We build layer palletizers for filled paper sacks, which arrive one behind the other on a belt conveyor and must be turned before a layer is formed.
We need an overhead clamp gripper that stands astride this belt, grips a sack by its sides, turns it while it lies on the belt, and lets it go.

1. Quantity: 40 a year.
2. Sack: 20 kg, 450 mm long, 355 mm wide, 120 mm high, soft. The paper must not be cut.
3. Turning: quarter and half turns, either way and in any sequence, without a move back to unwind. Top speed 300°/s; a quarter turn in 0.7 s or less. One sack every 4 s.
4. Grip: at least 300 N on each side of the sack, adjustable down to half of that setting. Closing or opening takes 0.4 s at most.
5. When open, the gripper clears a passing sack by at least 50 mm in height, at any turning angle.
6. Conveyor: belt 710 mm wide, frame 830 mm wide, belt surface 295 mm above the deck that both machines stand on. This height varies by 20 mm either way between sites.
7. Room: 1,700 mm across the conveyor and 600 mm along it for the standing parts; a circle of 1,200 mm for the turning parts; 2,000 mm above the deck.
8. Mass: 250 kg at most, for the deck's sake.
9. Supplies: 400 V three-phase, 24 V DC and air at 6 bar. Drives and controls stand in our cabinet. The electrical connection is at the left end, and settings made in operation are reached from a walkway at the right end.
10. On a safety stop the turning motion halts and the grip neither opens nor closes. On restart nothing may move suddenly.
11. Surroundings: an indoor packing hall with product dust.

## Design

**What the sack asks for**

The sack stays on the belt, so I need no lifting axis, only a grip and a turn. If the head reaches 300°/s in 0.3 s and brakes in another 0.3 s, a quarter turn takes 0.6 s. The acceleration is 5.24 rad/s / 0.3 s = 17.5 rad/s².

The next sack is close behind, so the open jaws must swing back over it. Jaws sliding on level guides would stay at belt height and hit it, and their guides would lie in the dust. I choose two flaps on horizontal shafts, 310 mm apart and 320 mm above the belt. Open, they slope 32° below level, and their lower edges are 180 mm above the belt, 60 mm over a sack. After 58° of swing they stand upright, 362 mm apart, and meet the sack just beyond that. They can press about 30 mm into each side at mid-height before their stops begin to act.

**One cylinder for two flaps**

Two cylinders would need matching, and an off-centre sack would let one flap run ahead. One cylinder turns the right shaft through a 68 mm crank. A rod between an upward and a downward lever turns the left shaft the opposite way. Its right-hand and left-hand threads set the flaps to each other.

At the sack the cylinder acts 63 mm from the shaft. An 80 mm bore gives 3,016 N at 6 bar, so 190 N m, or 95 N m a flap. At the sack's mid-height, 0.26 m below the shafts, that is 365 N a side. A 63 mm bore would give only 1,870 × 0.063 / 2 / 0.26 = 227 N. An 80 mm stroke on this crank gives the 72° swing.

Behind the cylinder only some 20 mm remain to the left shaft's spacer, too little for a rear clevis. It therefore swings on a front trunnion, between two plates screwed to the head's walls.

Crank, levers and rockers are flame-cut from S355 plate and machined; their hubs are slit and clamped on 30 mm shafts, and keys set their angles. Each shaft has a rocker that meets a polyurethane buffer at either end of the swing. Fully closed on nothing, the cylinder still gives 172 N m, so each buffer takes 172 / 2 / 0.041 = 2.1 kN.

The blades are 4 mm sheet, 600 mm long, with the upper lip bent away from the paper. Each hangs on two 30 × 12 mm bars. I design each blade for 390 N. With 195 N an arm, 138 mm beyond the gusset's toe, a bar bears 195 × 138 / 720 = 37 MPa.

**Air through a turning axis**

Hoses wound round the axis would need end stops and unwinding moves. I use a hollow spindle with a rotary union and slip ring on top. Two 8 mm hoses and two switch leads pass down its 32 mm bore. They lie in a loose twist of four turns, about 46 mm longer than the straight way, which gives as the cylinder swings.

This rules out a gearmotor in line with the spindle, as it would cover the open end. The motor hangs beside the post with its output upward, and a toothed belt drives the spindle. Standing the motor on the bridge would save height, but the belt would then lie between the beams, just over the head. On top it drops on from above, and the headroom allows it.

The spindle is one piece, 875 mm long, turned from 63 × 32 hollow bar. At 190 N m its 50 mm neck, counting all round only the 3.5 mm wall left under the pulley's keyseat, sees about 30 MPa in shear. Two taper roller bearings carry the head. Their outer rings stand back to back, so their load lines meet the axis about 104 mm apart, although the rings' shoulders are only 62 mm apart. A self-aligning bearing at the top floats in its flange and takes the belt's pull. This flange and the gearmotor sit on the same plate, so the pull hardly bends the post.

**Torque for the turn**

I take 48 kg of head and flaps at a mean radius of 0.25 m, 3.0 kg m². The sack adds 20/12 × (0.45² + 0.355²) = 0.55, and the motor's rotor through the gearing about 1.7. At 17.5 rad/s² this needs 92 N m, and the sack's friction on the belt some 15 N m more.

A 0.75 kW motor gives 5.1 N m at 1,400 rpm. Through 9.3:1 in the gearbox and 24 to 72 teeth on the belt, 27.9:1 in all, it gives 142 N m before losses, rated 120, at 301°/s. The peak is 190 N m. The pulley's key then bears 7,600 N / (47 × 3.5 mm) = 46 MPa.

**Bridge and supplies**

Two beams of 80 × 80 × 3 tube span 1,350 mm between the legs' centres. Some 750 N on each bends it by 0.2 mm, so a 3 mm wall is enough for the weight. The legs clear the turning blades by about 120 mm. Screwed feet set the height by 25 mm either way.

Air units sit on a panel at the right end. The clamp valve is closed in its middle position, so flaps at rest stay put in a stop; a soft-start valve brings the pressure back. Motor, brake and signal cables run through conduits to a connector on the left end beam. Lip seals close the spindle housing, the flap bearings are sealed, and sheet covers, with gaps of about 1 mm, shut the head.

**Making and building forty a year**

Forty a year doesn't pay for moulds or patterns. Plates are laser-cut, the head is folded from 6 mm plate, and frames are sawn tube, welded. The spindle housing is turned from thick tube. Seats that must be square are machined after welding.

Spindle, seat plate, bearings and housing are built as a cartridge and bolted under the bridge plate. Post and drive plate are already welded on it, and the column is lifted onto the beams by two eyes. Gearmotor, pulleys and belt follow. The head is built on the bench, its hoses are drawn up the spindle, and four M10 screws hold it from above. The bottom cover opens it for service.

**Check against the brief**

1. Quantity, 40 a year: met by the processes chosen.
2. Sack: it fits between the blades. Whether the paper stays uncut isn't shown: past upright, the blades' square lower edges lead into it, and must be rounded. Wear of the paper is to be tested.
3. Turning: endless and 301°/s by the gearing. The quarter turn of 0.6 s rests on my inertia estimate and is to be tested. A half turn with its return and both flap strokes takes about 2.5 s of the 4 s.
4. Grip: 365 N at first touch and 350 N where the stops begin, before friction, which may take 50 N of it and leave nothing over the 300 N asked; it has to be worked out before release, and tested. The setting goes from 6 down to 2.5 bar: met. The stroke is planned at 0.35 s; it needs some 2.8 normal litres of air through long 8 mm hoses, so it is to be tested.
5. Clearance over a passing sack: 60 mm with the piston at its end, 55 mm if the buffers hold it 1 mm short of that, and missed at 2 mm. Opening presses each buffer with up to 2,827 × 0.050 / 2 / 0.041 = 1.7 kN; whether this squeezes it far enough is open. Its spring curve has to be worked out, and its spacer washer thinned if need be.
6. Conveyor: met. The blades pass 13 mm above the belt, and the feet follow its height by 25 mm either way.
7. Room: met, about 1,540 × 490 mm standing, a 1,062 mm turning circle, and 1,765 mm high with the hoses' bow.
8. Mass: met. The pieces add up to 207 kg, which leaves 43 kg of the 250 for the spindle brake and the flap lock named below.
9. Supplies and access: met. The motor takes 400 V, brake, valves and switches 24 V, the cylinder 6 bar; the connector is at the left end, pressure regulator and throttles at the right.
10. Safety stop and restart: not met yet for the flaps, nor for the turning if the belt tears; the rest to be tested. The motor's brake holds 10 × 27.9 = 279 N m at the spindle, the closed valve holds the flaps, and the soft-start valve lets the pressure rise slowly. A stop from full speed can load the belt with up to 279 / 0.092 = 3.0 kN, for which belt and gearbox have yet to be checked, and flaps caught in mid-swing may move on a little against the trapped air.
11. Dust: the bearings are sealed as described, but fine dust can pass the gaps of the head's covers, which need sealing strips; seal life is to be tested.

Of three weak spots I accept only the last. The brake acts through the belt, so a torn belt leaves the head free to turn. A second, spring-applied brake must act on the spindle itself. To stop head and sack, 3.55 kg m², in 0.3 s it needs at least 62 N m; its size and its place on the spindle have to be worked out. Trapped air holds the flaps in a stop; it can leak, drives them further inward if the sack is pulled out from between them, and must be let out by the valve's hand overrides before service. A spring-applied lock must stop and hold both flaps without air, and let go without a jump on restart; it needs room in the head and a channel of its own through the rotary union. Spindle and seat plate are welded together, so they can only be replaced as one.

The model that follows has neither this brake nor the lock yet, and both hold up its release.

design.py (build123d, millimetres) builds the pieces and their assembly, and ends with product, the parts list, where each made piece names the folder of its shop programs. Its other words: bodies: what moves as one, the first standing still; joins: how the copies of a body hold; joints: a tree, each at 0 in the pose drawn; loose: taken away before the rest moves; stops: copies that meet at the end of a range; loops: pins that close a linkage; couples: gears, screws, belts and cables; cables: drawn only; order: each copy with the way it comes from, and how far; show: about six seconds of the product at work; stands: false if it is held, hung or bolted down; mounted: what a wall, door or bench holds; bends: pressed aside as the other moves; part_of: the larger machine; yearly: how many are made in a year; spec: the ratings, loads, sizes and flows of such a product; turn: leaves its place by turning; drives: what moves each axis; tools: tool points with their payload; unit: two parts of one bought reducer or screw; tolerances: datums, sizes and fits that matter, by piece. Part 1 of 5:

FILE: design.py
"""Overhead bag turning clamp: a head with two flaps grips a sack on the belt and turns it. z = 0 is the deck that bridge and conveyor stand on."""
import math

from build123d import *


LOW = (Align.CENTER, Align.CENTER, Align.MIN)
HIGH = (Align.CENTER, Align.CENTER, Align.MAX)
SIDES = (1, -1)
PITCH = {4: 0.7, 5: 0.8, 6: 1.0, 8: 1.25, 10: 1.5, 12: 1.75, 16: 2.0}  # ISO 261, coarse
CLEAR = {5: 5.5, 6: 6.6, 8: 9, 10: 11, 12: 13.5, 16: 17.5}  # ISO 273, medium
KEYS = {30: (8, 7, 4, 3.3), 50: (14, 9, 5.5, 3.8)}  # DIN 6885 by shaft: width, height, depth in the shaft, depth in the hub
WELD_NUTS = {8: (14, 6.5, 10.5, 0.9), 10: (17, 8, 12.5, 1.15), 16: (24, 13, 18.8, 1.8)}  # DIN 929: flats, height, hole for its pilot, pilot's height
LEAD = 0.8  # lead-in of bores and shaft ends
FACE_CUT = 1  # taken off a plate's seat after welding


def polar(r, degrees):
    return r * math.cos(math.radians(degrees)), r * math.sin(math.radians(degrees))


def circle_of(d, count, start=0):
    return [polar(d / 2, start + 360 * k / count) for k in range(count)]


def corners(x, y):
    return [(i * x, j * y) for i in SIDES for j in SIDES]


# The plant's conveyor and the sack
CONVEYOR_TOP, CONVEYOR_W, CONVEYOR_Y, CONVEYOR_DRUM, CONVEYOR_RAIL = 295, 710, (-900, 600), 100, 60  # only the length under the clamp
SACK_L, SACK_W, SACK_H, SACK_Y = 450, 355, 120, -10

# Bridge
BEAM, BEAM_WALL, BEAM_R = 80, 3, 6  # square tube, EN 10219
BEAM_Y, BEAM_TOP = 190, 910
LEG_X, LEG_Z = 675, 85
BEAM_L, END_BEAM_L, LEG_L = 2 * LEG_X + BEAM, 2 * BEAM_Y - BEAM, BEAM_TOP - BEAM - LEG_Z
FOOT_W, FOOT_T = 94, 8
FOOT_D, FOOT_BASE, FOOT_STUD, FOOT_ANCHOR = 100, 24, 100, 37  # levelling feet set the blades' gap over the belt, by 25 either way
VENT = 8  # lets the air out of closed tubes in welding and in the oven
SLEEVE_D, SLEEVE_WALL, SLEEVE_HOLE = 25, 5, 25.5  # keeps the bolts from crushing the beam
BRIDGE_W, BRIDGE_L, BRIDGE_T, BRIDGE_BOLT_X = 160, 440, 20, 53
BRIDGE_TOP = BEAM_TOP + BRIDGE_T
BRIDGE_BORE = 66  # the spindle's way through bridge plate and drive plate
TRUNK_AT, TRUNK_CLIP, TRUNK_TAP = (60, 82), 6.5, 12  # the clip for the switches' cable to the junction box
POST, POST_WALL, POST_R = 90, 6, 9  # square tube, EN 10210
POST_L = 530
POST_TOP = BRIDGE_TOP + POST_L

# Head
SHAFT_X, SHAFT_Z, SHAFT_D = 155, 615, 30
HEAD_W, HEAD_D, HEAD_T, HEAD_R = 420, 240, 6, 8  # HEAD_R: inside the bends
HEAD_UP, HEAD_DOWN = 105, 70  # top and lower edge, from the flap shafts
HEAD_TOP, WALL_Y = SHAFT_Z + HEAD_UP, HEAD_D / 2 - HEAD_T
SHAFT_SLOT = 45  # a built-up shaft slides in from the side; the bearing flange covers the slot
SEAT_W, SEAT_L, SEAT_T = 148, 196, 15
SEAT_SCREWS = corners(60, 86)  # the head comes off by these four, from above
DOWEL, DOWEL_L, DOWEL_IN, DOWEL_Y, DOWEL_PLAY, DOWEL_VENT = 8, 16, 10, 80, 0.3, 4  # two dowels find a hole and a slot in the head's top
HEAD_HOLE = 50  # for hoses and leads
RIB_T, RIB_H, RIB_GAP = 6, 27, 1
COVER_T, COVER_GAP = 2, 1
STUD, STUD_Y = 20, 60  # square posts behind the side covers
STUD_X, STUD_L = HEAD_W / 2 - COVER_T - STUD / 2, HEAD_UP + HEAD_DOWN - HEAD_T - COVER_T
STUD_TAP = 12
SIDE_SCREW_Z = (42, -46)
CLIP_AT, CLIP_D = (-157, 5), 9
BRACKET_SCREWS = [(52, 68), (-52, 68), (-27, 3), (27, 3)]
STOP_SCREW_X, STOP_SCREW_Z = 90, (-22, -55)

# Flange bearing unit UCF206
UCF_A = 108  # side of the flange
UCF_W = 80  # hub diameter at the flange
UCF_E = 83  # bolt spacing
UCF_HOLE = 12  # bolt hole
UCF_G = 14  # flange thickness
UCF_HUB = 31  # height of the housing
UCF_I = 18  # height of the bearing's middle
UCF_BORE = 30  # shaft diameter
UCF_SEAT = 62  # ball seat of the insert
UCF_B = 38.1  # inner ring's length
UCF_SHORT = 15.9  # inner ring from the middle to its short end
UCF_BO = 19  # insert's outer ring width
UCF_RIM = 39.7  # inner ring's outside
UCF_GRUB = 6  # two grub screws, 120 degrees apart
UCF_KEY = 3  # hexagon key for them
UCF_END = 5  # grub screws from the long end

# Flaps: s runs along an arm from its shaft, n square to it, outward
OPEN, SWING = 32, 72  # the open arms' slope under level, and their travel
ARM_Y, ARM_W, ARM_T, ARM_N, ARM_ROOT, ARM_TIP = 240, 30, 12, 42, -38, 296
GUSSET_T, GUSSET_DROP, GUSSET_KNEE, GUSSET_HEEL = 6, 34, 22, (92, 34)
GUSSET_TOE, GUSSET_NOSE, GUSSET_RUN_OUT = 112, 1, 50  # it runs out under the bar, and the weld's end is ground flush
SHAFT_L = 2 * ARM_Y - GUSSET_T  # the end bolts draw the gussets against its ends
BOSS_D, BOSS_L = 48, 75  # it ends clear of the bearing's inner ring
BOSS_FROM = SHAFT_L / 2 - BOSS_L
BOSS_RELIEF = 16  # the bore is wider under the weld, which shrinks it
SHAFT_TAP = 30
BLADE_BOLTS, BLADE_SLIDE = (238, 279), 5
PAD_FROM, PAD_T = 226, 12
BLADE_T, BLADE_FRONT, BLADE_REAR, BLADE_EDGE = 4, 325, 275, 305
BLADE_FOLD, BLADE_LIP, LIP_ANGLE, LIP_R = 221, 30, 17, 6
BLADE_NOSE_R, BLADE_CORNER_R = 60, 20
BLADE_N = ARM_N - PAD_T - BLADE_T  # the gripping face

# Linkage in the head
HUB_R, HUB_L, LEVER_T = 30, 40, 15  # slit hubs: the clamp carries the torque, the key sets the angle
SLIT, CLAMP_X, CLAMP_SEAT, CLAMP_SINK, CLAMP_PITCH, CLAMP_TAP = 2, 21.5, 10, 14, 20, 11
KEY_OPEN = SWING / 2  # the right shaft's keyway points outward at half stroke
CRANK, CRANK_TIP_R, CRANK_OPEN, CRANK_PIN, CRANK_L, FORK_R = 68, 17, 142, 16, 60, 38
LEVER, LEVER_TIP_R, LEVER_PIN, LEVER_Y = 50, 14, 12, 50
LEVER_ANGLE = 180 - math.degrees(math.acos(LEVER / SHAFT_X))  # from the keyway: the levers stand square to the rod at half stroke
ROCKER, ROCKER_TIP_R, ROCKER_Y = 51, 14, LEVER_T / 2 - LEVER_Y - HUB_L
SPACER_D, SPACER_WALL, SPACER_L = 38, 3.6, LEVER_Y - CRANK_L / 2  # hubs and spacers are pushed up to a circlip before they are clamped
STACK_END = LEVER_Y + HUB_L + SPACER_L
BRACKET_T, BRACKET_EDGE, BRACKET_FLAT = 10, 11, 13
STOP_A, STOP_B, STOP_T, STOP_Z = 40, 60, 7, (-66, 76)  # angle bar, DIN 1029
STOP_X = BRACKET_SCREWS[0][0] + BRACKET_EDGE  # the angles' upper ends bear on the front cylinder bracket
BUFFER_D, BUFFER_L, BUFFER_STUD = 30, 40, 23
SHIM_D, SHIM_T = 23, 6  # spacer washer; on it the rockers squeeze a buffer by 5 before the piston is at either end
BUFFER_Z = polar(ROCKER, SWING / 2)[0]
CYL, CYL_BORE, CYL_STROKE, CYL_L, CYL_BOLTS, CYL_PORT = 95.5, 80, 80, 134, 72, 8.2  # ISO 21287
CYL_ROD, CYL_NOSE, CYL_THREAD, CYL_CAP = 20, 10, 28, 16.4
GRIP_STROKE = 65  # where the blades meet the sack; they go on to squeeze it, but it is drawn rigid
MAGNET_Z, SENSOR_AHEAD = (CYL_L - CYL_STROKE) / 2, 3  # the piston's magnet when the flaps are open
SENSOR_Z = [MAGNET_Z + stroke + SENSOR_AHEAD for stroke in (0, GRIP_STROKE)]  # the switches report open flaps and a gripped sack
G18, G18_PITCH, G18_L = 9.73, 0.907, 6  # ISO 228 G1/8
TRUNNION_AT, TRUNNION_T, TRUNNION_W, TRUNNION_ARM, TRUNNION_HOLE = (32, 30), 25, 96, 24, 34
TRUNNION_PIN, TRUNNION_PIN_L, TRUNNION_PIN_IN = 12, 40, 30
TRUNNION_SHANK, TRUNNION_JOURNAL = TRUNNION_PIN + 0.03, TRUNNION_PIN - 0.025  # 12 r6 in the trunnion, 12 f7 in the composite bush
TRUNNION_SINK_D, TRUNNION_SINK = 18, 10.5
BUSH_OD, BUSH_L, BUSH_FLANGE, BUSH_WALL = 14, 9, 20, 1
BUSH_SINK = 1  # for the radius under the bush's flange, on both faces as the brackets are alike
TRUNNION_PLAY = 1  # a side, for the folded box's tolerance
TRUNNION_L = 2 * (WALL_Y - BRACKET_T - BUSH_WALL - TRUNNION_PLAY)
EYES = {12: (16, 12, 30, 22.23, 50, 22, 17.5, 19), 16: (21, 15, 38, 28.58, 64, 28, 22, 22)}  # ISO 12240-4 K: ball width, eye width, eye, ball, length, thread length, shank, flats
CLIPS = {12: (11.5, 17, 1, 1.1), 16: (15.2, 22, 1, 1.1), 30: (28.6, 37, 1.5, 1.6)}  # DIN 471: groove, outside, thickness, groove's width
PIN_END = 2
PIN_PLAY, PIN_PRESS, COLLAR_T, COLLAR_RIM = 0.03, 0.05, 3, 2
LEVER_SEAT = 16  # the overhung lever pins are stepped up where they are pressed in, 16 x6 in H7
DOWEL_PRESS = 0.03  # dowels sit in holes from undersize reamers
FORK_W, CRANK_GRIP = 26, CRANK_L + 0.6  # the fork clears the rod eye's shank; the trunnion sets the eye's place on its pin
LEVER_GRIP = EYES[LEVER_PIN][0] + 0.3
LINK_Y = LEVER_Y + LEVER_T + COLLAR_T + EYES[LEVER_PIN][0] / 2
CRANK_AT = Vector(SHAFT_X, 0) + Vector(polar(CRANK, CRANK_OPEN))
LINK_RIGHT = Vector(SHAFT_X, 0) + Vector(polar(LEVER, KEY_OPEN - LEVER_ANGLE))
LINK_LEFT = Vector(-SHAFT_X, 0) + Vector(polar(LEVER, 180 - KEY_OPEN - LEVER_ANGLE))
ROD_D, ROD_L, ROD_THREAD, ROD_FLATS, ROD_FLATS_L = 14, 225, 34, 12, 20
LEVER_KEY, LEVER_KEY_Z, CRANK_KEY = 36, LEVER_Y + HUB_L / 2, 56  # square-ended, so that they bear all along
ARM_KEY, ARM_KEY_Z = 50, BOSS_FROM + 30
SHAFT_KEYSEATS = [(0, CRANK_KEY + KEYS[SHAFT_D][0])] + [seat for s in SIDES for seat in ((s * LEVER_KEY_Z, LEVER_KEY + KEYS[SHAFT_D][0]), (s * ARM_KEY_Z, ARM_KEY))]  # place and length

# Spindle and housing
HOUSING_Z, HOUSING_D = 752, 150
SEAT_TOP, SPIGOT_D, SPIGOT_L, SPIGOT_PLAY = HEAD_TOP + SEAT_T, 55, 10, 0.04  # the spindle's foot is welded into the seat plate from below
SPINDLE_BAR, PASSAGE, SHANK_D = 63, 32, 55  # hollow bar, ISO 2938
TAPER_D, TAPER_OD, TAPER_T, TAPER_CUP = 60, 95, 23, 17.5  # 32012
TAPER_SEAT, TAPER_SLIDE, TAPER_WAIST, TAPER_BORE = TAPER_D + 0.02, TAPER_D - 0.01, TAPER_D - 1, TAPER_OD - 0.04  # 60 m6 below, 60 h6 for the ring that is set, 95 P7
TAPER_Z = (790, 852)  # the housing's two shoulders
SEAL_LAND, SEAL_SEAT, LAND_BORE, LAND_PRESS = 100, 12, 61, 0.05  # the lower seal is wide enough to pass over the mounted inner ring
LAND_GAP = 2  # the housing is relieved over the seal ring, and lets the grease down to the lip
SEALS = {SEAL_LAND: (120, 12), SHANK_D: (80, 10)}  # DIN 3760 by shaft: outside, width
SHOULDER_D, SHOULDER_L = 70, 3
LOCKNUTS = {60: (80, 11, 2, 86, 1.5, 9), 50: (70, 11, 1.5, 74, 1.25, 7)}  # KM12 with MB12, KM10 with MB10: outside, height, pitch, tabs' outside, washer, slot in the shaft
TAB_DEPTH, THREAD_L = 2.5, 15
CAP_Z, CAP_ROOM, CAP_LIP = 870, 92, 8  # the housing ends under the locknut, so that a hook spanner reaches it; a cap closes it
HOUSING_BORE, HOUSING_TAP, HOUSING_PCD = 86, 24, 128
REGISTER_D, REGISTER_L, REGISTER_PLAY = 106, 5, 0.16
NIPPLE_Z, NIPPLE_TAP, GREASE_WAY = sum(TAPER_Z) / 2, 10, 5
NECK_D = 50  # the spindle's upper end
NECK_SEAT, NECK_PRESS = NECK_D - 0.02, NECK_D + 0.015  # 50 g6 under cam and pulley, 50 m5 under the top bearing

# Belt stage on top of the post
BELT_PITCH, BELT_W, BELT_TEETH, SMALL_TEETH, LARGE_TEETH = 8, 30, 89, 24, 72  # HTD 712-8M-30
BELT_LAND, BELT_BACK, BELT_TOOTH = 0.686, 1.55, [(0.96, 3.17), (1.77, 2.61), (2.37, 1.56), (2.9, 0)]
SMALL_R, LARGE_R = (n * BELT_PITCH / (2 * math.pi) for n in (SMALL_TEETH, LARGE_TEETH))
CENTRES = 150
for _ in range(9):  # the centre distance at which the belt is taut
    BELT_LEAN = math.asin((LARGE_R - SMALL_R) / CENTRES)
    CENTRES = (BELT_TEETH * BELT_PITCH - math.pi * (LARGE_R + SMALL_R) - 2 * BELT_LEAN * (LARGE_R - SMALL_R)) / (2 * math.cos(BELT_LEAN))
DECK_X, DECK_W, DECK_T, DECK_R = (-285, 110), 224, 15, 8
DECK_TOP, DECK_FACED = POST_TOP + DECK_T, -243  # faced from there to its right end
EYE_AT = [(84, -88), (-262, 80)]  # lifting eyes, above the centre of gravity and to each side of it
TENSION, TENSION_L, TENSION_W, TENSION_T, TENSION_BOLT = 6, 156, 206, 16, (52, 86)  # TENSION: travel each way
JACK_X, JACK_W, JACK_H, JACK_T = -250, 40, 24, 15
TOP_OD, TOP_W, TOP_Z = 90, 23, DECK_TOP + 2  # self-aligning 2210
TOP_FLANGE_D, TOP_FLANGE_T, TOP_BOSS_D, TOP_H, TOP_SCREWS = 134, 8, 102, 26, circle_of(118, 6, 30)
TOP_SEAT = TOP_OD + 0.02  # 90 H7: the outer ring floats
SUPPORT_D, SUPPORT_T = 62, 3  # DIN 988 rings on both sides of the inner ring
CAM_Z, CAM_T, CAM_HUB_R, CAM_R, CAM_ANGLE = TOP_Z + TOP_W + SUPPORT_T, 10, 38, 92, 20
SWITCH_R, SWITCH_L, SWITCH_GAP = 82, 65, 2
PULLEY_Z, PULLEY_W, PULLEY_HUB, PULLEY_RIM, PULLEY_RIM_T = CAM_Z + CAM_T, 38, 18, 3, 1.5
PULLEY_CAP_D, PULLEY_CAP_T, PULLEY_CAP_L = 68, 5, 4
STACK_TOP = PULLEY_Z + PULLEY_W + PULLEY_HUB  # a locknut draws bearing, cam and pulley down on the spindle's shoulder
PULLEY_KEY, PULLEY_KEY_Z = 63, (CAM_Z + STACK_TOP) / 2 - 0.5
STUB_D, STUB_L, STUB_SCREW_L = 44, 16, 6  # holds the rotary union
SPINDLE_TOP = STACK_TOP + THREAD_L + STUB_L
UNION_D, UNION_H, UNION_CORE, UNION_SHANK, UNION_SHANK_L, UNION_COLLAR = 56, 85, 24, 34, 14, 4
UNION_PIN, UNION_PIN_R = 8, 42
UNION_HOSES, UNION_LEADS = [(-5, 8), (3, -2)], [(-10, -6), (-7, -10)]  # in the rotor's end
TWIST_R, TWIST_TURNS = 11, 4  # hoses and leads lie slack in the spindle
UNION_PORTS, UNION_OUTLET, UNION_PORT_H = [(-9, 12), (9, 12)], (14, -10), 8  # on the stator's top
STAY_T, STAY_W, STAY_R, STAY_H, STAY_X, STAY_ANGLE = 3, 36, 3, SPINDLE_TOP + 2 - DECK_TOP, (34, 102, 130), 45  # STAY_X: fork, web and foot, from the axis
STAY_SCREWS, STAY_PLAY = [(120, 9), (120, -9)], 0.5
GUARD_T, GUARD_R, GUARD_H, GUARD_HOLE = 1.5, 2, 157, UNION_D + 8
GUARD_GAP, GUARD_END = 0.3, 1  # to the drive plate: its screwed side walls spring to it, its end walls stay clear
GUARD_SCREW_X, GUARD_TAP = (-255, 45), 14

# Gearmotor, fan end down
MOTOR_D, COWL_Z, COWL_SEAMS, STATOR_Z = 146, 960, (1043, 1132), 1179
COWL_T, COWL_CHAMFER, COWL_SCREW_Z, COLLAR_SCREW_Z, COWL_SLOT_Z = 1.5, 30, 1068, 1166, 1110
RIB_BOSS_D, RIB_BOSS_PITCH, RIB_BOSS_Z = 9, 28, 1236
GEAR_Z, GEAR_D, GEAR_RATIO = 1305, 108, 9.3
GEAR_FLANGE_D, GEAR_FLANGE_T, GEAR_SPIGOT, GEAR_PCD = 160, 10, 110, 130  # IEC B5 160
GEAR_NOSE, GEAR_JOURNAL, GEAR_SHOULDER, GEAR_SHAFT_L, GEAR_KEY, GEAR_TAP = 62, 40, PULLEY_Z - PULLEY_HUB, 50, 40, 22
TERMINAL_X, TERMINAL_W, GLAND_X = (-135, -62), 100, -97
MOTOR_GLANDS = [(1246, 20), (1198, 20), (1286, 12)]  # height and thread
GLANDS = {12: (15, 18, 6), 16: (19, 22, 9), 20: (24, 25, 11)}  # EN 62444: flats, height, bore

# Conduits, junction box and air
CONDUIT_WALL, BUSHING_T, BUSHING_L, BUSHING_END = 1.5, 2, 35, 8
POST_CONDUIT_D, POST_CONDUIT_X, POST_CONDUIT_Z = 40, -8, (985, 1174)
SADDLE_Z, SADDLE_SCREW, SADDLE_BASE, SADDLE_STRAP = (1032, 1112), 27, 3, 1.5
POST_CONDUIT_Y = -POST / 2 - SADDLE_BASE - POST_CONDUIT_D / 2
BLANK_Z = (967, 1262)  # two spare holes in the post, closed by screws
TIE_AT = [(-125, -100, 1201), (-62, -88, 1207)]  # two ties round the motor's cables
FRONT_CONDUIT_D, FRONT_CONDUIT_X, FRONT_CONDUIT_UP, FRONT_CLAMP_X = 32, (-600, 464), 49, (-504, 247)
REAR_CONDUIT_D, REAR_CONDUIT_X, REAR_CONDUIT_UP, REAR_CLAMP_X = 25, (-608, -150), 21, (-514, -200)
RIVET_HOLE, RIVET_BODY, RIVET_NECK, RIVET_HEAD, RIVET_T, RIVET_L, RIVET_THREAD, CLAMP_STUD = 9, 8.9, 7.2, 13, 1.5, 16.5, 6.5, 18  # M6 rivet nuts under the conduit clamps and hose clips
JBOX_AT, JBOX_W, JBOX_L, JBOX_H, JBOX_LID, JBOX_WALL = (287, 70, 890), 110, 150, 50, 10, 3
JBOX_FEET, JBOX_SCREWS, JBOX_GLAND_Z, JBOX_GLAND_Y = (36, 45), (46, 67), 30, (-42, -14, 14, 42)
SHELF_T = 6
PLUG_SCREW_Y, PLUG_W, PLUG_L, PLUG_H, PLUG_PITCH, PLUG_GLAND = 78, 60, 94, 50, 20, 18  # the plant's connector on the left end beam
PLUG_PAD_W, PLUG_PAD_Y, PLUG_PAD_T, EARTH_AT = 50, (-110, 92), 10, (-14, -100)
PLUG_Z = BEAM_TOP + PLUG_PAD_T + PLUG_H / 2
RING_D, RING_HOLE, RING_T, RING_REACH, RING_BARREL, RING_BARREL_L, RING_SLEEVE, RING_SLEEVE_L = 12, 6.4, 1, 13, 5.6, 6.2, 6.7, 13.5  # M6 ring terminal of the earth lead
SOCKETS_Z, SOCKETS_L, SOCKETS_H, SOCKET_PLUG, SOCKET_Y, SOCKETS_SCREW = 1368, 110, 22, 24, (27, 9, -9, -27), 45  # the switches' distributor, on the post's right side
PANEL_W, PANEL_H, PANEL_T, PANEL_Z = 280, 210, 5, 945  # the air units' panel on the right end beam, toward the walkway
AIR_UNIT_AT, VALVE_AT, REGULATOR_AT, GROMMET_AT, GROMMET_HOLE = (-55, 45), (65, -5), (120, 62), (25, 80), 30  # from the panel's middle
AIR_UNIT_SCREWS, VALVE_SCREWS, REGULATOR_SCREWS = [(-25, 38), (25, 38)], [(13, -22), (13, 22)], [(0, -23), (0, 23)]
HOSE, HOSE_CLIP = 8, 17
BEAM_CLIP_X, BEAM_CLIP_DROP, POST_CLIP_X, POST_CLIP_Z = (560, 200), 10, -20, (1080, 1340)  # the hoses' clips behind rear beam and post

# Cable tie 3.6 x 140
CABLE_TIE_BUNDLE = 20.2  # diameter of the bundle that it is drawn round
CABLE_TIE_W = 3.6  # strap width
CABLE_TIE_T = 1.2  # strap thickness
CABLE_TIE_HEAD_L = 6.4  # head length, along the strap
CABLE_TIE_HEAD_W = 6.2  # width over all, across the head or its screw eye
CABLE_TIE_HEAD_H = 4.6  # head height, outward from the bundle
CABLE_TIE_HOLE = 0  # screw hole in the eye, 0 without one
CABLE_TIE_EYE_T = 0  # thickness of the eye, 0 without one


def revolved(profile):
    """A turned shape about z from its (radius, z) outline."""
    with BuildPart() as turned:
        with BuildSketch(Plane.XZ) as section:
            Polygon(*profile, align=None)
        revolve(section.sketch, axis=Axis.Z)
    return turned.part


def plate(outline, thickness):
    with BuildPart() as flat:
        extrude(outline, amount=thickness, dir=(0, 0, 1))
    return flat.part


def holes(places, d):
    with BuildSketch() as round_holes:
        with Locations(*places):
            Circle(d / 2)
    return round_holes.sketch


def drilled(blank, jig):
    """The blank with the holes of a jig: (mouth, direction, diameter, depth, kind). Blind holes end in the drill's point, taps go 3 pitches less deep."""
    with BuildPart() as piece:
        add(blank)
        for mouth, along, d, depth, kind in jig:
            with Locations(Plane(mouth, z_dir=along)):
                if kind == "blind tap":
                    core, end = (d - PITCH[d]) / 2, depth + 3 * PITCH[d]
                    add(revolved([(0, -1), (d / 2, -1), (d / 2, depth), (core, depth), (core, end), (0, end + 0.6 * core)]), mode=Mode.SUBTRACT)
                elif kind == "blind ream":
                    core, end = d / 2 - 0.15, depth + 0.5
                    add(revolved([(0, -1), (d / 2, -1), (d / 2, depth), (core, depth), (core, end), (0, end + 0.6 * core)]), mode=Mode.SUBTRACT)
                else:
                    add(revolved([(0, -1), (d / 2, -1), (d / 2, depth + 1), (0, depth + 1)]), mode=Mode.SUBTRACT)
    return piece.part


def square_tube(side, wall, radius, length):
    with BuildPart() as tube:
        with BuildSketch():
            RectangleRounded(side, side, radius)
            RectangleRounded(side - 2 * wall, side - 2 * wall, radius - wall, mode=Mode.SUBTRACT)
        extrude(amount=length)
    return tube.part


def round_tube(d, wall, length):
    with BuildPart() as tube:
        Cylinder(d / 2, length, align=LOW)
        Cylinder(d / 2 - wall, length, align=LOW, mode=Mode.SUBTRACT)
    return tube.part


def keyed_bore(d):
    """A hub's bore with its keyway toward +x."""
    with BuildSketch() as bore:
        Circle(d / 2)
        Rectangle(d / 2 + KEYS[d][3], KEYS[d][0], align=(Align.MIN, Align.CENTER))
    return bore.sketch


def keyseat(d, z, length):
    """The pocket for a round-ended key on the +x side of a shaft."""
    width, _, depth, _ = KEYS[d]
    with BuildPart() as pocket:
        with BuildSketch(Plane.YZ.offset(d / 2 - depth)):
            with Locations((0, z)):
                SlotOverall(length, width, rotation=90)
        extrude(amount=2 * depth)
    return pocket.part


def round_cornered(circles):
    """The outline that a band takes round circles (x, y, radius), given anticlockwise."""
    runs = []
    for (x0, y0, r0), (x1, y1, r1) in zip(circles, circles[1:] + circles[:1]):
        out = math.degrees(math.atan2(y1 - y0, x1 - x0) - math.acos((r0 - r1) / math.hypot(x1 - x0, y1 - y0)))
        runs.append((Vector(x0, y0) + Vector(polar(r0, out)), Vector(x1, y1) + Vector(polar(r1, out))))
    with BuildSketch() as outline:
        with BuildLine():
            for (a, b), (c, _) in zip(runs, runs[1:] + runs[:1]):
                Line(a, b)
                TangentArc(b, c, tangent=b - a)
        make_face()
    return outline.sketch


# ---- Bridge. Beams are drawn along z from their left end; +y is up and +x points to the rear.

def beam_jig(clamps):
    mid = BEAM_L / 2
    return ([((0, BEAM / 2, mid + s * BRIDGE_BOLT_X), (0, -1, 0), CLEAR[12], BEAM_WALL, "plain") for s in SIDES]
            + [((0, -BEAM / 2, mid + s * BRIDGE_BOLT_X), (0, 1, 0), SLEEVE_HOLE, BEAM_WALL, "plain") for s in SIDES]
            + [((0, BEAM / 2, mid + x), (0, -1, 0), RIVET_HOLE, BEAM_WALL, "plain") for x in clamps])


FRONT_BEAM_JIG = beam_jig(FRONT_CLAMP_X)
REAR_BEAM_JIG = beam_jig(REAR_CLAMP_X) + [((BEAM / 2, -BEAM_CLIP_DROP, BEAM_L / 2 + x), (-1, 0, 0), RIVET_HOLE, BEAM_WALL, "plain") for x in BEAM_CLIP_X]
END_BEAM_JIG = [((0, -BEAM / 2, END_BEAM_L / 2), (0, 1, 0), VENT, BEAM_WALL, "plain")]
POST_JIG = ([((POST_CONDUIT_X + s * SADDLE_SCREW, -POST / 2, z - BRIDGE_TOP), (0, 1, 0), 5, POST_WALL, "tap") for s in SIDES for z in SADDLE_Z]
            + [((POST_CONDUIT_X + SADDLE_SCREW, -POST / 2, z - BRIDGE_TOP), (0, 1, 0), 5, POST_WALL, "tap") for z in BLANK_Z]
            + [((POST / 2, 0, SOCKETS_Z + s * SOCKETS_SCREW - BRIDGE_TOP), (-1, 0, 0), 5, POST_WALL, "tap") for s in SIDES]
            + [((POST_CLIP_X, POST / 2, z - BRIDGE_TOP), (0, -1, 0), 6, POST_WALL, "tap") for z in POST_CLIP_Z])


def make_front_beam():
    return drilled(square_tube(BEAM, BEAM_WALL, BEAM_R, BEAM_L), FRONT_BEAM_JIG)


def make_rear_beam():
    return drilled(square_tube(BEAM, BEAM_WALL, BEAM_R, BEAM_L), REAR_BEAM_JIG)


def make_end_beam():
    return drilled(square_tube(BEAM, BEAM_WALL, BEAM_R, END_BEAM_L), END_BEAM_JIG)


def make_leg():
    return square_tube(BEAM, BEAM_WALL, BEAM_R, LEG_L)


def make_beam_sleeve():
    return round_tube(SLEEVE_D, SLEEVE_WALL, BEAM - BEAM_WALL)


def foot_plate_outline():
    with BuildSketch() as outline:
        RectangleRounded(FOOT_W, FOOT_W, 8)
        Circle(WELD_NUTS[16][2] / 2, mode=Mode.SUBTRACT)
    return outline.sketch


def make_foot_plate():
    return plate(foot_plate_outline(), FOOT_T)


BRIDGE_JIG = ([((x, y, BRIDGE_T), (0, 0, -1), CLEAR[12], BRIDGE_T, "plain") for x, y in corners(BRIDGE_BOLT_X, BEAM_Y) + circle_of(HOUSING_PCD, 4)]
              + [((*TRUNK_AT, BRIDGE_T), (0, 0, -1), 6, TRUNK_TAP, "blind tap")])
SPOT_FACE = HOUSING_D + 4


def bridge_plate_outline():
    with BuildSketch() as outline:
        RectangleRounded(BRIDGE_W, BRIDGE_L, 3)
        Circle(BRIDGE_BORE / 2, mode=Mode.SUBTRACT)
    return outline.sketch


def make_bridge_plate():
    with BuildPart() as bridge:
        extrude(bridge_plate_outline(), amount=BRIDGE_T)
        Cylinder(SPOT_FACE / 2, FACE_CUT, align=LOW, mode=Mode.SUBTRACT)  # seats and centres the spindle housing
        with Locations((0, 0, FACE_CUT)):
            Cylinder(REGISTER_D / 2, REGISTER_L + 1, align=LOW, mode=Mode.SUBTRACT)
            Cone(REGISTER_D / 2 + LEAD, REGISTER_D / 2, LEAD, align=LOW, mode=Mode.SUBTRACT)
    return drilled(bridge.part, BRIDGE_JIG)


def make_post():
    return drilled(square_tube(POST, POST_WALL, POST_R, POST_L), POST_JIG)


# ---- Belt stage

def deck_height(x):
    return DECK_T + FACE_CUT * (x < DECK_FACED)


STAY_HOLES = [(Rot(0, 0, STAY_ANGLE) * Pos(x, y)).position for x, y in STAY_SCREWS]
DECK_JIG = ([((x - CENTRES, y, DECK_T), (0, 0, -1), 10, DECK_T, "tap") for x, y in corners(*TENSION_BOLT)]
            + [((x, y, deck_height(x)), (0, 0, -1), 10, deck_height(x), "tap") for x, y in EYE_AT]
            + [((x, y, DECK_T), (0, 0, -1), 6, DECK_T, "tap") for x, y in TOP_SCREWS + [(hole.X, hole.Y) for hole in STAY_HOLES]]
            + [((0, SWITCH_R, DECK_T), (0, 0, -1), 12.5, DECK_T, "plain")]
            + [((x, s * DECK_W / 2, DECK_T / 2), (0, -s, 0), 6, GUARD_TAP, "blind tap") for x in GUARD_SCREW_X for s in SIDES])


def drive_plate_outline():
    with BuildSketch() as outline:
        with Locations((sum(DECK_X) / 2, 0)):
            RectangleRounded(DECK_X[1] - DECK_X[0], DECK_W, DECK_R)
        Circle(BRIDGE_BORE / 2, mode=Mode.SUBTRACT)
        with Locations((-CENTRES, 0)):  # the gearbox's flange hangs in this opening
            SlotCenterToCenter(2 * TENSION, GEAR_FLANGE_D + 1, mode=Mode.SUBTRACT)
    return outline.sketch


def make_drive_plate():
    with BuildPart() as deck:
        extrude(drive_plate_outline(), amount=DECK_T + FACE_CUT)
        with Locations((DECK_FACED, 0, DECK_T)):
            Box(DECK_X[1] - DECK_FACED, DECK_W, FACE_CUT, align=(Align.MIN, Align.CENTER, Align.MIN), mode=Mode.SUBTRACT)
    return drilled(deck.part, DECK_JIG)


JACK_JIG = [((0, TENSION_T / 2 - FACE_CUT, JACK_T), (0, 0, -1), CLEAR[8], JACK_T, "plain")]


def jack_block_outline():
    with BuildSketch() as outline:
        Rectangle(JACK_W, JACK_H, align=(Align.CENTER, Align.MIN))
        fillet(outline.vertices().group_by(Axis.Y)[-1], 6)
    return outline.sketch


def make_jack_block():
    return drilled(plate(jack_block_outline(), JACK_T), JACK_JIG)


TENSION_JIG = ([((x, y, TENSION_T), (0, 0, -1), 8, TENSION_T, "tap") for x, y in circle_of(GEAR_PCD, 4, 45)]
               + [((-TENSION_L / 2, 0, TENSION_T / 2), (1, 0, 0), 8, (TENSION_L - GEAR_SPIGOT) / 2 + 1, "tap")])


def tension_plate_outline(bore=GEAR_SPIGOT):
    with BuildSketch() as outline:
        RectangleRounded(TENSION_L, TENSION_W, 10)
        Circle(bore / 2, mode=Mode.SUBTRACT)  # IEC B5 160 spigot
        with Locations(*corners(*TENSION_BOLT)):
            SlotCenterToCenter(2 * TENSION, CLEAR[10] + 0.5, mode=Mode.SUBTRACT)
    return outline.sketch


def make_tension_plate():
    return drilled(plate(tension_plate_outline(), TENSION_T), TENSION_JIG)


TOP_FLANGE_INSIDE = [(TOP_OD / 2 + LEAD, TOP_H), (TOP_SEAT / 2, TOP_H - LEAD), (TOP_SEAT / 2, LEAD), (TOP_OD / 2 + LEAD, 0)]
TOP_FLANGE_OUTSIDE = [(TOP_BOSS_D / 2 - LEAD, TOP_H), (TOP_BOSS_D / 2, TOP_H - LEAD), (TOP_BOSS_D / 2, TOP_FLANGE_T), (TOP_FLANGE_D / 2 - LEAD, TOP_FLANGE_T),
                      (TOP_FLANGE_D / 2, TOP_FLANGE_T - LEAD), (TOP_FLANGE_D / 2, 0)]
TOP_FLANGE_JIG = [((x, y, 0), (0, 0, 1), CLEAR[8], TOP_FLANGE_T, "plain") for x, y in TOP_SCREWS]


def make_top_bearing_flange():
    """Its M6 screws, in wide holes, are tightened once the spindle has centred it."""
    return drilled(revolved(TOP_FLANGE_INSIDE + TOP_FLANGE_OUTSIDE[::-1]), TOP_FLANGE_JIG)


PULLEY_CAP_PROFILE = [(SHAFT_D / 2 - LEAD, -PULLEY_CAP_L), (SHAFT_D / 2 - 0.05, LEAD - PULLEY_CAP_L), (SHAFT_D / 2 - 0.05, 0), (PULLEY_CAP_D / 2 - 5, 0), (PULLEY_CAP_D / 2, 1), (PULLEY_CAP_D / 2, PULLEY_CAP_T)]


def make_pulley_cap():
    """Draws the small pulley down on its shoulder, and is its upper flange: the belt goes on before it."""
    return revolved([(CLEAR[10] / 2, -PULLEY_CAP_L), *PULLEY_CAP_PROFILE, (CLEAR[10] / 2, PULLEY_CAP_T)])


def stay_cutouts(fork_x):
    """The foot's holes, and the fork for the union's pin with its mouth at fork_x."""
    with BuildSketch() as cutouts:
        add(holes(STAY_SCREWS, CLEAR[6] + 0.4))
        with Locations((fork_x, 0)):
            SlotCenterToCenter(2 * (UNION_PIN_R + 3 - STAY_X[0]), UNION_PIN + STAY_PLAY)
    return cutouts.sketch


def make_torque_stay():
    """Keeps the rotary union's stator from turning, and leaves it free otherwise. x runs out from the spindle's axis."""
    (fork, web, foot), t = STAY_X, STAY_T
    with BuildPart() as stay:
        with BuildSketch(Plane.XZ) as section:
            Polygon((foot, 0), (foot, t), (web + t, t), (web + t, STAY_H), (fork, STAY_H), (fork, STAY_H - t), (web, STAY_H - t), (web, 0), align=None)
            for radius, knees in ((STAY_R + t, [(web, 0), (web + t, STAY_H)]), (STAY_R, [(web + t, t), (web, STAY_H - t)])):
                fillet([section.vertices().sort_by_distance(knee)[0] for knee in knees], radius)
        extrude(amount=STAY_W / 2, both=True)
        extrude(stay_cutouts(fork), amount=STAY_H, dir=(0, 0, 1), mode=Mode.SUBTRACT)
    return stay.part


def sleeve_profile(bore, outside, length, relief):
    mouth = [(bore / 2 + LEAD, length)] + [(bore / 2 + LEAD, length - relief)] * (relief > 0)
    return [*mouth, (bore / 2, length - relief - LEAD), (bore / 2, LEAD), (bore / 2 + LEAD, 0), (outside / 2, 0), (outside / 2, length)]


def keyed_sleeve(bore, outside, length, relief=0):
    with BuildPart() as sleeve:
        add(revolved(sleeve_profile(bore, outside, length, relief)))
        extrude(keyed_bore(bore), amount=length, dir=(0, 0, 1), mode=Mode.SUBTRACT)
    return sleeve.part


def switch_cam_outline():
    """Drawn underside up. Once a turn its flag passes the home switch."""
    with BuildSketch() as outline:
        with BuildLine():
            flag = CenterArc((0, 0), CAM_R, -90 - CAM_ANGLE / 2, CAM_ANGLE)
            hub = CenterArc((0, 0), CAM_HUB_R, CAM_ANGLE - 90, 360 - 2 * CAM_ANGLE)
            Line(flag @ 1, hub @ 0)
            Line(hub @ 1, flag @ 0)
        make_face()
    return outline.sketch


def make_switch_cam():
    with BuildPart() as cam:
        extrude(switch_cam_outline(), amount=CAM_T, dir=(0, 0, 1))
        extrude(keyed_bore(NECK_D), amount=CAM_T, dir=(0, 0, 1), mode=Mode.SUBTRACT)
        with Locations((0, 0, CAM_T)):
            Cone(NECK_D / 2, NECK_D / 2 + LEAD, LEAD, align=HIGH, mode=Mode.SUBTRACT)
    return cam.part


GUARD_X = (DECK_X[0] - GUARD_END + GUARD_R, DECK_X[1] + GUARD_END - GUARD_R)  # the flat of its top
GUARD_Y = DECK_W / 2 + GUARD_GAP - GUARD_R
GUARD_RELIEF = 1.5


def skirt(length, thickness, radius, drop):
    """A wall that bends down from a sheet's edge. The edge runs along y through the origin, at the sheet's underside."""
    with BuildPart() as wall:
        with BuildSketch(Plane.XZ):
            with Locations((0, -radius)):
                Circle(radius + thickness)
                Circle(radius, mode=Mode.SUBTRACT)
                Rectangle(radius + thickness, radius + thickness, align=Align.MIN, mode=Mode.INTERSECT)
            with Locations((radius, -radius)):
                Rectangle(thickness, drop - radius, align=(Align.MIN, Align.MAX))
        extrude(amount=length / 2, both=True)
    return wall.part


def make_belt_guard():
    """z = 0 is the underside of its top."""
    middle, length = sum(GUARD_X) / 2, GUARD_X[1] - GUARD_X[0]
    with BuildPart() as guard:
        with Locations((middle, 0)):
            Box(length, 2 * GUARD_Y, GUARD_T, align=LOW)
        with Locations(Pos(GUARD_X[1], 0), Pos(GUARD_X[0], 0) * Rot(0, 0, 180)):
            add(skirt(2 * (GUARD_Y - GUARD_RELIEF), GUARD_T, GUARD_R, GUARD_H))
        with Locations(*[Pos(middle, s * GUARD_Y) * Rot(0, 0, s * 90) for s in SIDES]):
            add(skirt(length - 2 * GUARD_RELIEF, GUARD_T, GUARD_R, GUARD_H))
        Hole(GUARD_HOLE / 2)
        with BuildSketch(Plane.XZ):
            add(holes([(x, DECK_T / 2 - GUARD_H) for x in GUARD_SCREW_X], CLEAR[6] + 0.4))
        extrude(amount=DECK_W, both=True, mode=Mode.SUBTRACT)
    return guard.part


# ---- Spindle and housing, drawn at their heights

def mouth_of(d, z, inward, slope=1):
    """A bore's lead-in at the face z."""
    return [(d / 2 + LEAD, z), (d / 2, z + inward * slope * LEAD)]


def register_on(face):
    """A spigot over the housing's or the cap's upper face, from its tip outward."""
    r, top = (REGISTER_D - REGISTER_PLAY) / 2, face + REGISTER_L
    return [(r - LEAD, top), (r, top - LEAD), (r, face), (HOUSING_D / 2 - LEAD, face), (HOUSING_D / 2, face - LEAD)]


def nose_at(face):
    return [(HOUSING_D / 2 - LEAD, face), (HOUSING_D / 2, face + LEAD)]


HOUSING_TOP, CAP_FACE = CAP_Z + REGISTER_L, BEAM_TOP + FACE_CUT
CAP_TOP, TAPER_MOUTH = CAP_FACE + REGISTER_L, HOUSING_Z + SEAL_SEAT + LAND_GAP
HOUSING_LOWER_BORE = [*mouth_of(SEALS[SEAL_LAND][0], HOUSING_Z, 1, 2), (SEALS[SEAL_LAND][0] / 2, HOUSING_Z + SEAL_SEAT),
                      (SEAL_LAND / 2 + LAND_GAP, HOUSING_Z + SEAL_SEAT), (SEAL_LAND / 2 + LAND_GAP, TAPER_MOUTH), *mouth_of(TAPER_BORE, TAPER_MOUTH, 1),
                      (TAPER_BORE / 2, TAPER_Z[0]), (HOUSING_BORE / 2, TAPER_Z[0])]
HOUSING_UPPER_BORE = [*mouth_of(TAPER_BORE, HOUSING_TOP, -1), (TAPER_BORE / 2, TAPER_Z[1]), (HOUSING_BORE / 2, TAPER_Z[1])]
HOUSING_JIG = ([((x, y, CAP_Z), (0, 0, -1), 12, HOUSING_TAP, "blind tap") for x, y in circle_of(HOUSING_PCD, 4)]
               + [((0, HOUSING_D / 2, NIPPLE_Z), (0, -1, 0), *hole) for hole in ((6, NIPPLE_TAP, "blind tap"), (GREASE_WAY, (HOUSING_D - HOUSING_BORE) / 2, "plain"))])


def make_spindle_housing():
    return drilled(revolved(HOUSING_LOWER_BORE + HOUSING_UPPER_BORE[::-1] + register_on(CAP_Z) + nose_at(HOUSING_Z)[::-1]), HOUSING_JIG)


CAP_SEAL_Z, CAP_BORE = CAP_TOP - SEAL_SEAT, SEALS[SHANK_D][0] - 10
CAP_LOWER_BORE = [*mouth_of(REGISTER_D, CAP_Z, 1), (REGISTER_D / 2, HOUSING_TOP + 1), (CAP_ROOM / 2, HOUSING_TOP + 1), (CAP_ROOM / 2, CAP_SEAL_Z - CAP_LIP), (CAP_BORE / 2, CAP_SEAL_Z - CAP_LIP)]
CAP_UPPER_BORE = [*mouth_of(SEALS[SHANK_D][0], CAP_TOP, -1, 2), (SEALS[SHANK_D][0] / 2, CAP_SEAL_Z), (CAP_BORE / 2, CAP_SEAL_Z)]
CAP_JIG = [((x, y, CAP_FACE), (0, 0, -1), CLEAR[12], CAP_FACE - CAP_Z, "plain") for x, y in circle_of(HOUSING_PCD, 4)]


def make_housing_cap():
    return drilled(revolved(CAP_LOWER_BORE + CAP_UPPER_BORE[::-1] + register_on(CAP_FACE) + nose_at(CAP_Z)[::-1]), CAP_JIG)


CONE_Z = (TAPER_Z[0] - TAPER_T, TAPER_Z[1] + TAPER_T)  # the backs of the two inner rings
LAND_TOP = CONE_Z[0] - SHOULDER_L
LAND_INSIDE = mouth_of(LAND_BORE, SEAT_TOP, 1) + mouth_of(LAND_BORE, CONE_Z[0], -1)[::-1]
LAND_OUTSIDE = [(SHOULDER_D / 2, CONE_Z[0]), (SHOULDER_D / 2, LAND_TOP), (SEAL_LAND / 2 - LEAD, LAND_TOP), (SEAL_LAND / 2, LAND_TOP - 2 * LEAD), (SEAL_LAND / 2, SEAT_TOP)]


def make_seal_ring():
    """The lower seal runs on it, and the lower inner ring is pressed up to it."""
    return revolved(LAND_INSIDE + LAND_OUTSIDE)


SPINDLE_FOOT, THREAD_END, STUB_Z, NECK_Z = SEAT_TOP - SPIGOT_L, CONE_Z[1] + THREAD_L, SPINDLE_TOP - STUB_L, TOP_Z - SUPPORT_T
RELIEF_Z, RELIEF_W, RELIEF_D = CONE_Z[1] - 4, 4, TAPER_D - 3  # DIN 76, under the upper ring's back
SPINDLE_NECK = [(STUB_D / 2 - LEAD, SPINDLE_TOP), (STUB_D / 2, SPINDLE_TOP - LEAD), (STUB_D / 2, STUB_Z), (NECK_D / 2 - 1.5, STUB_Z), (NECK_D / 2, STUB_Z - 1.5), (NECK_D / 2, STACK_TOP - 2),
                (NECK_SEAT / 2, STACK_TOP - 3), (NECK_SEAT / 2, TOP_Z + TOP_W + 1), (NECK_PRESS / 2, TOP_Z + TOP_W), (NECK_PRESS / 2, NECK_Z), (SHANK_D / 2 - 0.5, NECK_Z), (SHANK_D / 2, NECK_Z - 2)]
SPINDLE_JOURNAL = [(SHANK_D / 2, THREAD_END + 1), (TAPER_D / 2, THREAD_END - 1.5), (TAPER_D / 2, RELIEF_Z + 2), (TAPER_SLIDE / 2, RELIEF_Z + 1), (TAPER_SLIDE / 2, TAPER_Z[1]), (TAPER_WAIST / 2, TAPER_Z[1] - 2),
                   (TAPER_WAIST / 2, TAPER_Z[0] + 2), (TAPER_SEAT / 2, TAPER_Z[0]), (TAPER_SEAT / 2, CONE_Z[0] - 1), ((LAND_BORE + LAND_PRESS) / 2, LAND_TOP), ((LAND_BORE + LAND_PRESS) / 2, SEAT_TOP)]
SPINDLE_SPIGOT = [((SPIGOT_D - SPIGOT_PLAY) / 2 - LEAD, SPINDLE_FOOT), ((SPIGOT_D - SPIGOT_PLAY) / 2, SPINDLE_FOOT + LEAD), ((SPIGOT_D - SPIGOT_PLAY) / 2, SEAT_TOP)]
SPINDLE_MOUTH = [(PASSAGE / 2 + 3, SPINDLE_FOOT), (PASSAGE / 2, SPINDLE_FOOT + 3)]  # eases the hoses out
SPINDLE_SOCKET = [*mouth_of(UNION_SHANK, SPINDLE_TOP, -1), (UNION_SHANK / 2, STUB_Z), (PASSAGE / 2, STUB_Z)]
STUB_SCREWS = [Rot(0, 0, turn) * Plane((UNION_SHANK / 2 + STUB_SCREW_L, 0, SPINDLE_TOP - STUB_L / 2), z_dir=(1, 0, 0)).location for turn in (180, 270)]
SPINDLE_JIG = [(screw.position, -Plane(screw).z_dir, 6, STUB_SCREW_L, "tap") for screw in STUB_SCREWS]
TAB_SLOTS = [(TAPER_D, THREAD_END), (NECK_D, STUB_Z)]  # for the lock washers' tongues: thread, its end


def make_spindle():
    """One piece from the seat plate to the pulley."""
    with BuildPart() as spindle:
        add(revolved(SPINDLE_NECK + SPINDLE_JOURNAL + SPINDLE_SPIGOT[::-1] + SPINDLE_MOUTH + SPINDLE_SOCKET[::-1]))
        with Locations((0, 0, RELIEF_Z)):
            add(round_tube(TAPER_D + 2, (TAPER_D + 2 - RELIEF_D) / 2, RELIEF_W), mode=Mode.SUBTRACT)
        add(keyseat(NECK_D, PULLEY_KEY_Z, PULLEY_KEY), mode=Mode.SUBTRACT)
        for d, end in TAB_SLOTS:
            with BuildSketch(Plane.YZ.offset(d / 2 - TAB_DEPTH)):
                with Locations((0, end - THREAD_L / 2)):
                    SlotCenterToCenter(THREAD_L, LOCKNUTS[d][5], rotation=90)
            extrude(amount=2 * TAB_DEPTH, mode=Mode.SUBTRACT)
    return drilled(spindle.part, SPINDLE_JIG)


# ---- Head

def head_top_outline():
    with BuildSketch() as top:
        Rectangle(HEAD_W, 2 * (WALL_Y - HEAD_R))
        Circle(HEAD_HOLE / 2, mode=Mode.SUBTRACT)
        add(holes(SEAT_SCREWS, WELD_NUTS[10][2]), mode=Mode.SUBTRACT)
        add(holes([(0, DOWEL_Y)], DOWEL + DOWEL_PLAY), mode=Mode.SUBTRACT)
        with Locations((0, -DOWEL_Y)):
            SlotCenterToCenter(2, DOWEL + DOWEL_PLAY, rotation=90, mode=Mode.SUBTRACT)
        add(holes(corners(STUD_X, STUD_Y) + [CLIP_AT], CLEAR[6]), mode=Mode.SUBTRACT)
    return top.sketch


def head_wall_cutouts(front):
    """Seen from the front, about the middle between the shafts."""
    with BuildSketch() as cutouts:
        with Locations(*[(s * HEAD_W / 2, 0) for s in SIDES]):
            SlotCenterToCenter(HEAD_W - 2 * SHAFT_X, SHAFT_SLOT)
        add(holes([(s * SHAFT_X + x, z) for s in SIDES for x, z in corners(UCF_E / 2, UCF_E / 2)], WELD_NUTS[10][2]))
        add(holes(BRACKET_SCREWS + [(s * STOP_SCREW_X, z) for s in SIDES for z in STOP_SCREW_Z if front], CLEAR[8]))
    return cutouts.sketch


def make_head_box():
    """z = 0 is the underside of its top."""
    shafts = HEAD_T - HEAD_UP
    with BuildPart() as box:
        extrude(head_top_outline(), amount=HEAD_T)
        with Locations(*[Pos(0, s * (WALL_Y - HEAD_R)) * Rot(0, 0, s * 90) for s in SIDES]):
            add(skirt(HEAD_W, HEAD_T, HEAD_R, HEAD_DOWN - shafts))
        for s in SIDES:
            with BuildSketch(Plane.XZ):
                with Locations((0, shafts)):
                    add(head_wall_cutouts(front=s > 0))
            extrude(amount=s * HEAD_D, mode=Mode.SUBTRACT)
    return box.part


def seat_plate_outline():
    with BuildSketch() as outline:
        Rectangle(SEAT_W, SEAT_L)
    return outline.sketch


SEAT_JIG = ([((x, y, 0), (0, 0, 1), CLEAR[10], SEAT_T, "plain") for x, y in SEAT_SCREWS]
            + [((0, s * DOWEL_Y, 0), (0, 0, 1), *hole) for s in SIDES for hole in ((DOWEL - DOWEL_PRESS, DOWEL_IN, "blind ream"), (DOWEL_VENT, SEAT_T, "plain"))])

def make_seat_plate():
    with BuildPart() as seat:
        extrude(seat_plate_outline(), amount=SEAT_T)
        Hole(SPIGOT_D / 2)
        with Locations((0, 0, SEAT_T)):
            Cone(SPIGOT_D / 2, SPIGOT_D / 2 + LEAD, LEAD, align=HIGH, mode=Mode.SUBTRACT)
    return drilled(seat.part, SEAT_JIG)


def seat_rib_outline():
    with BuildSketch() as outline:
        Rectangle(SEAT_L, RIB_H, align=(Align.CENTER, Align.MIN))
        chamfer(outline.vertices().group_by(Axis.Y)[-1], RIB_H - SEAT_T - 2)
    return outline.sketch


def make_seat_rib():
    return plate(seat_rib_outline(), RIB_T)


def side_cover_outline():
    with BuildSketch() as outline:
        with Locations((0, -HEAD_DOWN)):
            Rectangle(2 * (WALL_Y - COVER_GAP), HEAD_UP + HEAD_DOWN - HEAD_T - COVER_GAP, align=(Align.CENTER, Align.MIN))
        fillet(outline.vertices().group_by(Axis.Y)[-1], HEAD_R)
        add(holes([(s * STUD_Y, z) for s in SIDES for z in SIDE_SCREW_Z], CLEAR[6] + 0.9), mode=Mode.SUBTRACT)
    return outline.sketch


def make_side_cover():
    return plate(side_cover_outline(), COVER_T)


def bottom_cover_outline():
    with BuildSketch() as outline:
        RectangleRounded(HEAD_W - 2 * (COVER_T + COVER_GAP), 2 * (WALL_Y - COVER_GAP), 2)
        add(holes(corners(STUD_X, STUD_Y), CLEAR[6] + 0.9), mode=Mode.SUBTRACT)
    return outline.sketch


def make_bottom_cover():
    return plate(bottom_cover_outline(), COVER_T)


STUD_JIG = ([((0, 0, 0), (0, 0, 1), 6, STUD_TAP, "blind tap"), ((0, 0, STUD_L), (0, 0, -1), 6, STUD_TAP, "blind tap")]
            + [((STUD / 2, 0, HEAD_DOWN - COVER_T + z), (-1, 0, 0), 6, STUD, "tap") for z in SIDE_SCREW_Z])


def make_cover_post():
    with BuildPart() as post:
        Box(STUD, STUD, STUD_L, align=LOW)
    return drilled(post.part, STUD_JIG)


BRACKET_JIG = ([((x, y, BRACKET_T), (0, 0, -1), 8, BRACKET_T, "tap") for x, y in BRACKET_SCREWS] + [((*TRUNNION_AT, BRACKET_T), (0, 0, -1), BUSH_OD, BRACKET_T, "ream")])


def cylinder_bracket_outline():
    (a, b, c, d) = [(x, y, BRACKET_EDGE) for x, y in BRACKET_SCREWS]
    flat = lambda x, y, r: (x, y - BRACKET_FLAT, r)  # the buffer brackets bear here
    return round_cornered([a, b, flat(*b), c, d, (*TRUNNION_AT, 2 * BRACKET_EDGE), flat(*a)])


def make_cylinder_bracket():
    with BuildPart() as bracket:
        add(drilled(plate(cylinder_bracket_outline(), BRACKET_T), BRACKET_JIG))
        chamfer(bracket.edges().filter_by(GeomType.CIRCLE).filter_by(lambda edge: math.isclose(edge.radius, BUSH_OD / 2)), BUSH_SINK)
    return bracket.part


TRUNNION_JIG = [((s * TRUNNION_L / 2, 0, TRUNNION_T / 2), (-s, 0, 0), TRUNNION_PIN, TRUNNION_PIN_IN, "blind ream") for s in SIDES]


def trunnion_outline():
    with BuildSketch() as outline:
        RectangleRounded(TRUNNION_W, TRUNNION_W, 10)
        Rectangle(TRUNNION_L, TRUNNION_ARM)
        fillet([v for v in outline.vertices() if abs(v.Y) < TRUNNION_ARM and abs(v.X) < TRUNNION_W], 5)
        Circle(TRUNNION_HOLE / 2, mode=Mode.SUBTRACT)
    return outline.sketch


def make_trunnion():
    with BuildPart() as trunnion:
        extrude(trunnion_outline(), amount=TRUNNION_T)
        with Locations(*[(x, y, TRUNNION_T) for x, y in corners(CYL_BOLTS / 2, CYL_BOLTS / 2)]):  # ISO 21287, bore 80
            CounterBoreHole(CLEAR[10] / 2, TRUNNION_SINK_D / 2, TRUNNION_SINK)
    return drilled(trunnion.part, TRUNNION_JIG)


TRUNNION_PIN_TIP = [(TRUNNION_JOURNAL / 2 - LEAD, TRUNNION_PIN_L), (TRUNNION_JOURNAL / 2, TRUNNION_PIN_L - 2 * LEAD), (TRUNNION_JOURNAL / 2, TRUNNION_PIN_IN), (TRUNNION_SHANK / 2, TRUNNION_PIN_IN - 1)]
TRUNNION_PIN_FOOT = [(TRUNNION_SHANK / 2 - LEAD, 0), (TRUNNION_SHANK / 2, 2 * LEAD)]


def make_trunnion_pin():
    """Its shank is pressed into the trunnion; its journal swings in the bush."""
    return revolved([(0, TRUNNION_PIN_L), *TRUNNION_PIN_TIP, *TRUNNION_PIN_FOOT[::-1], (0, 0)])
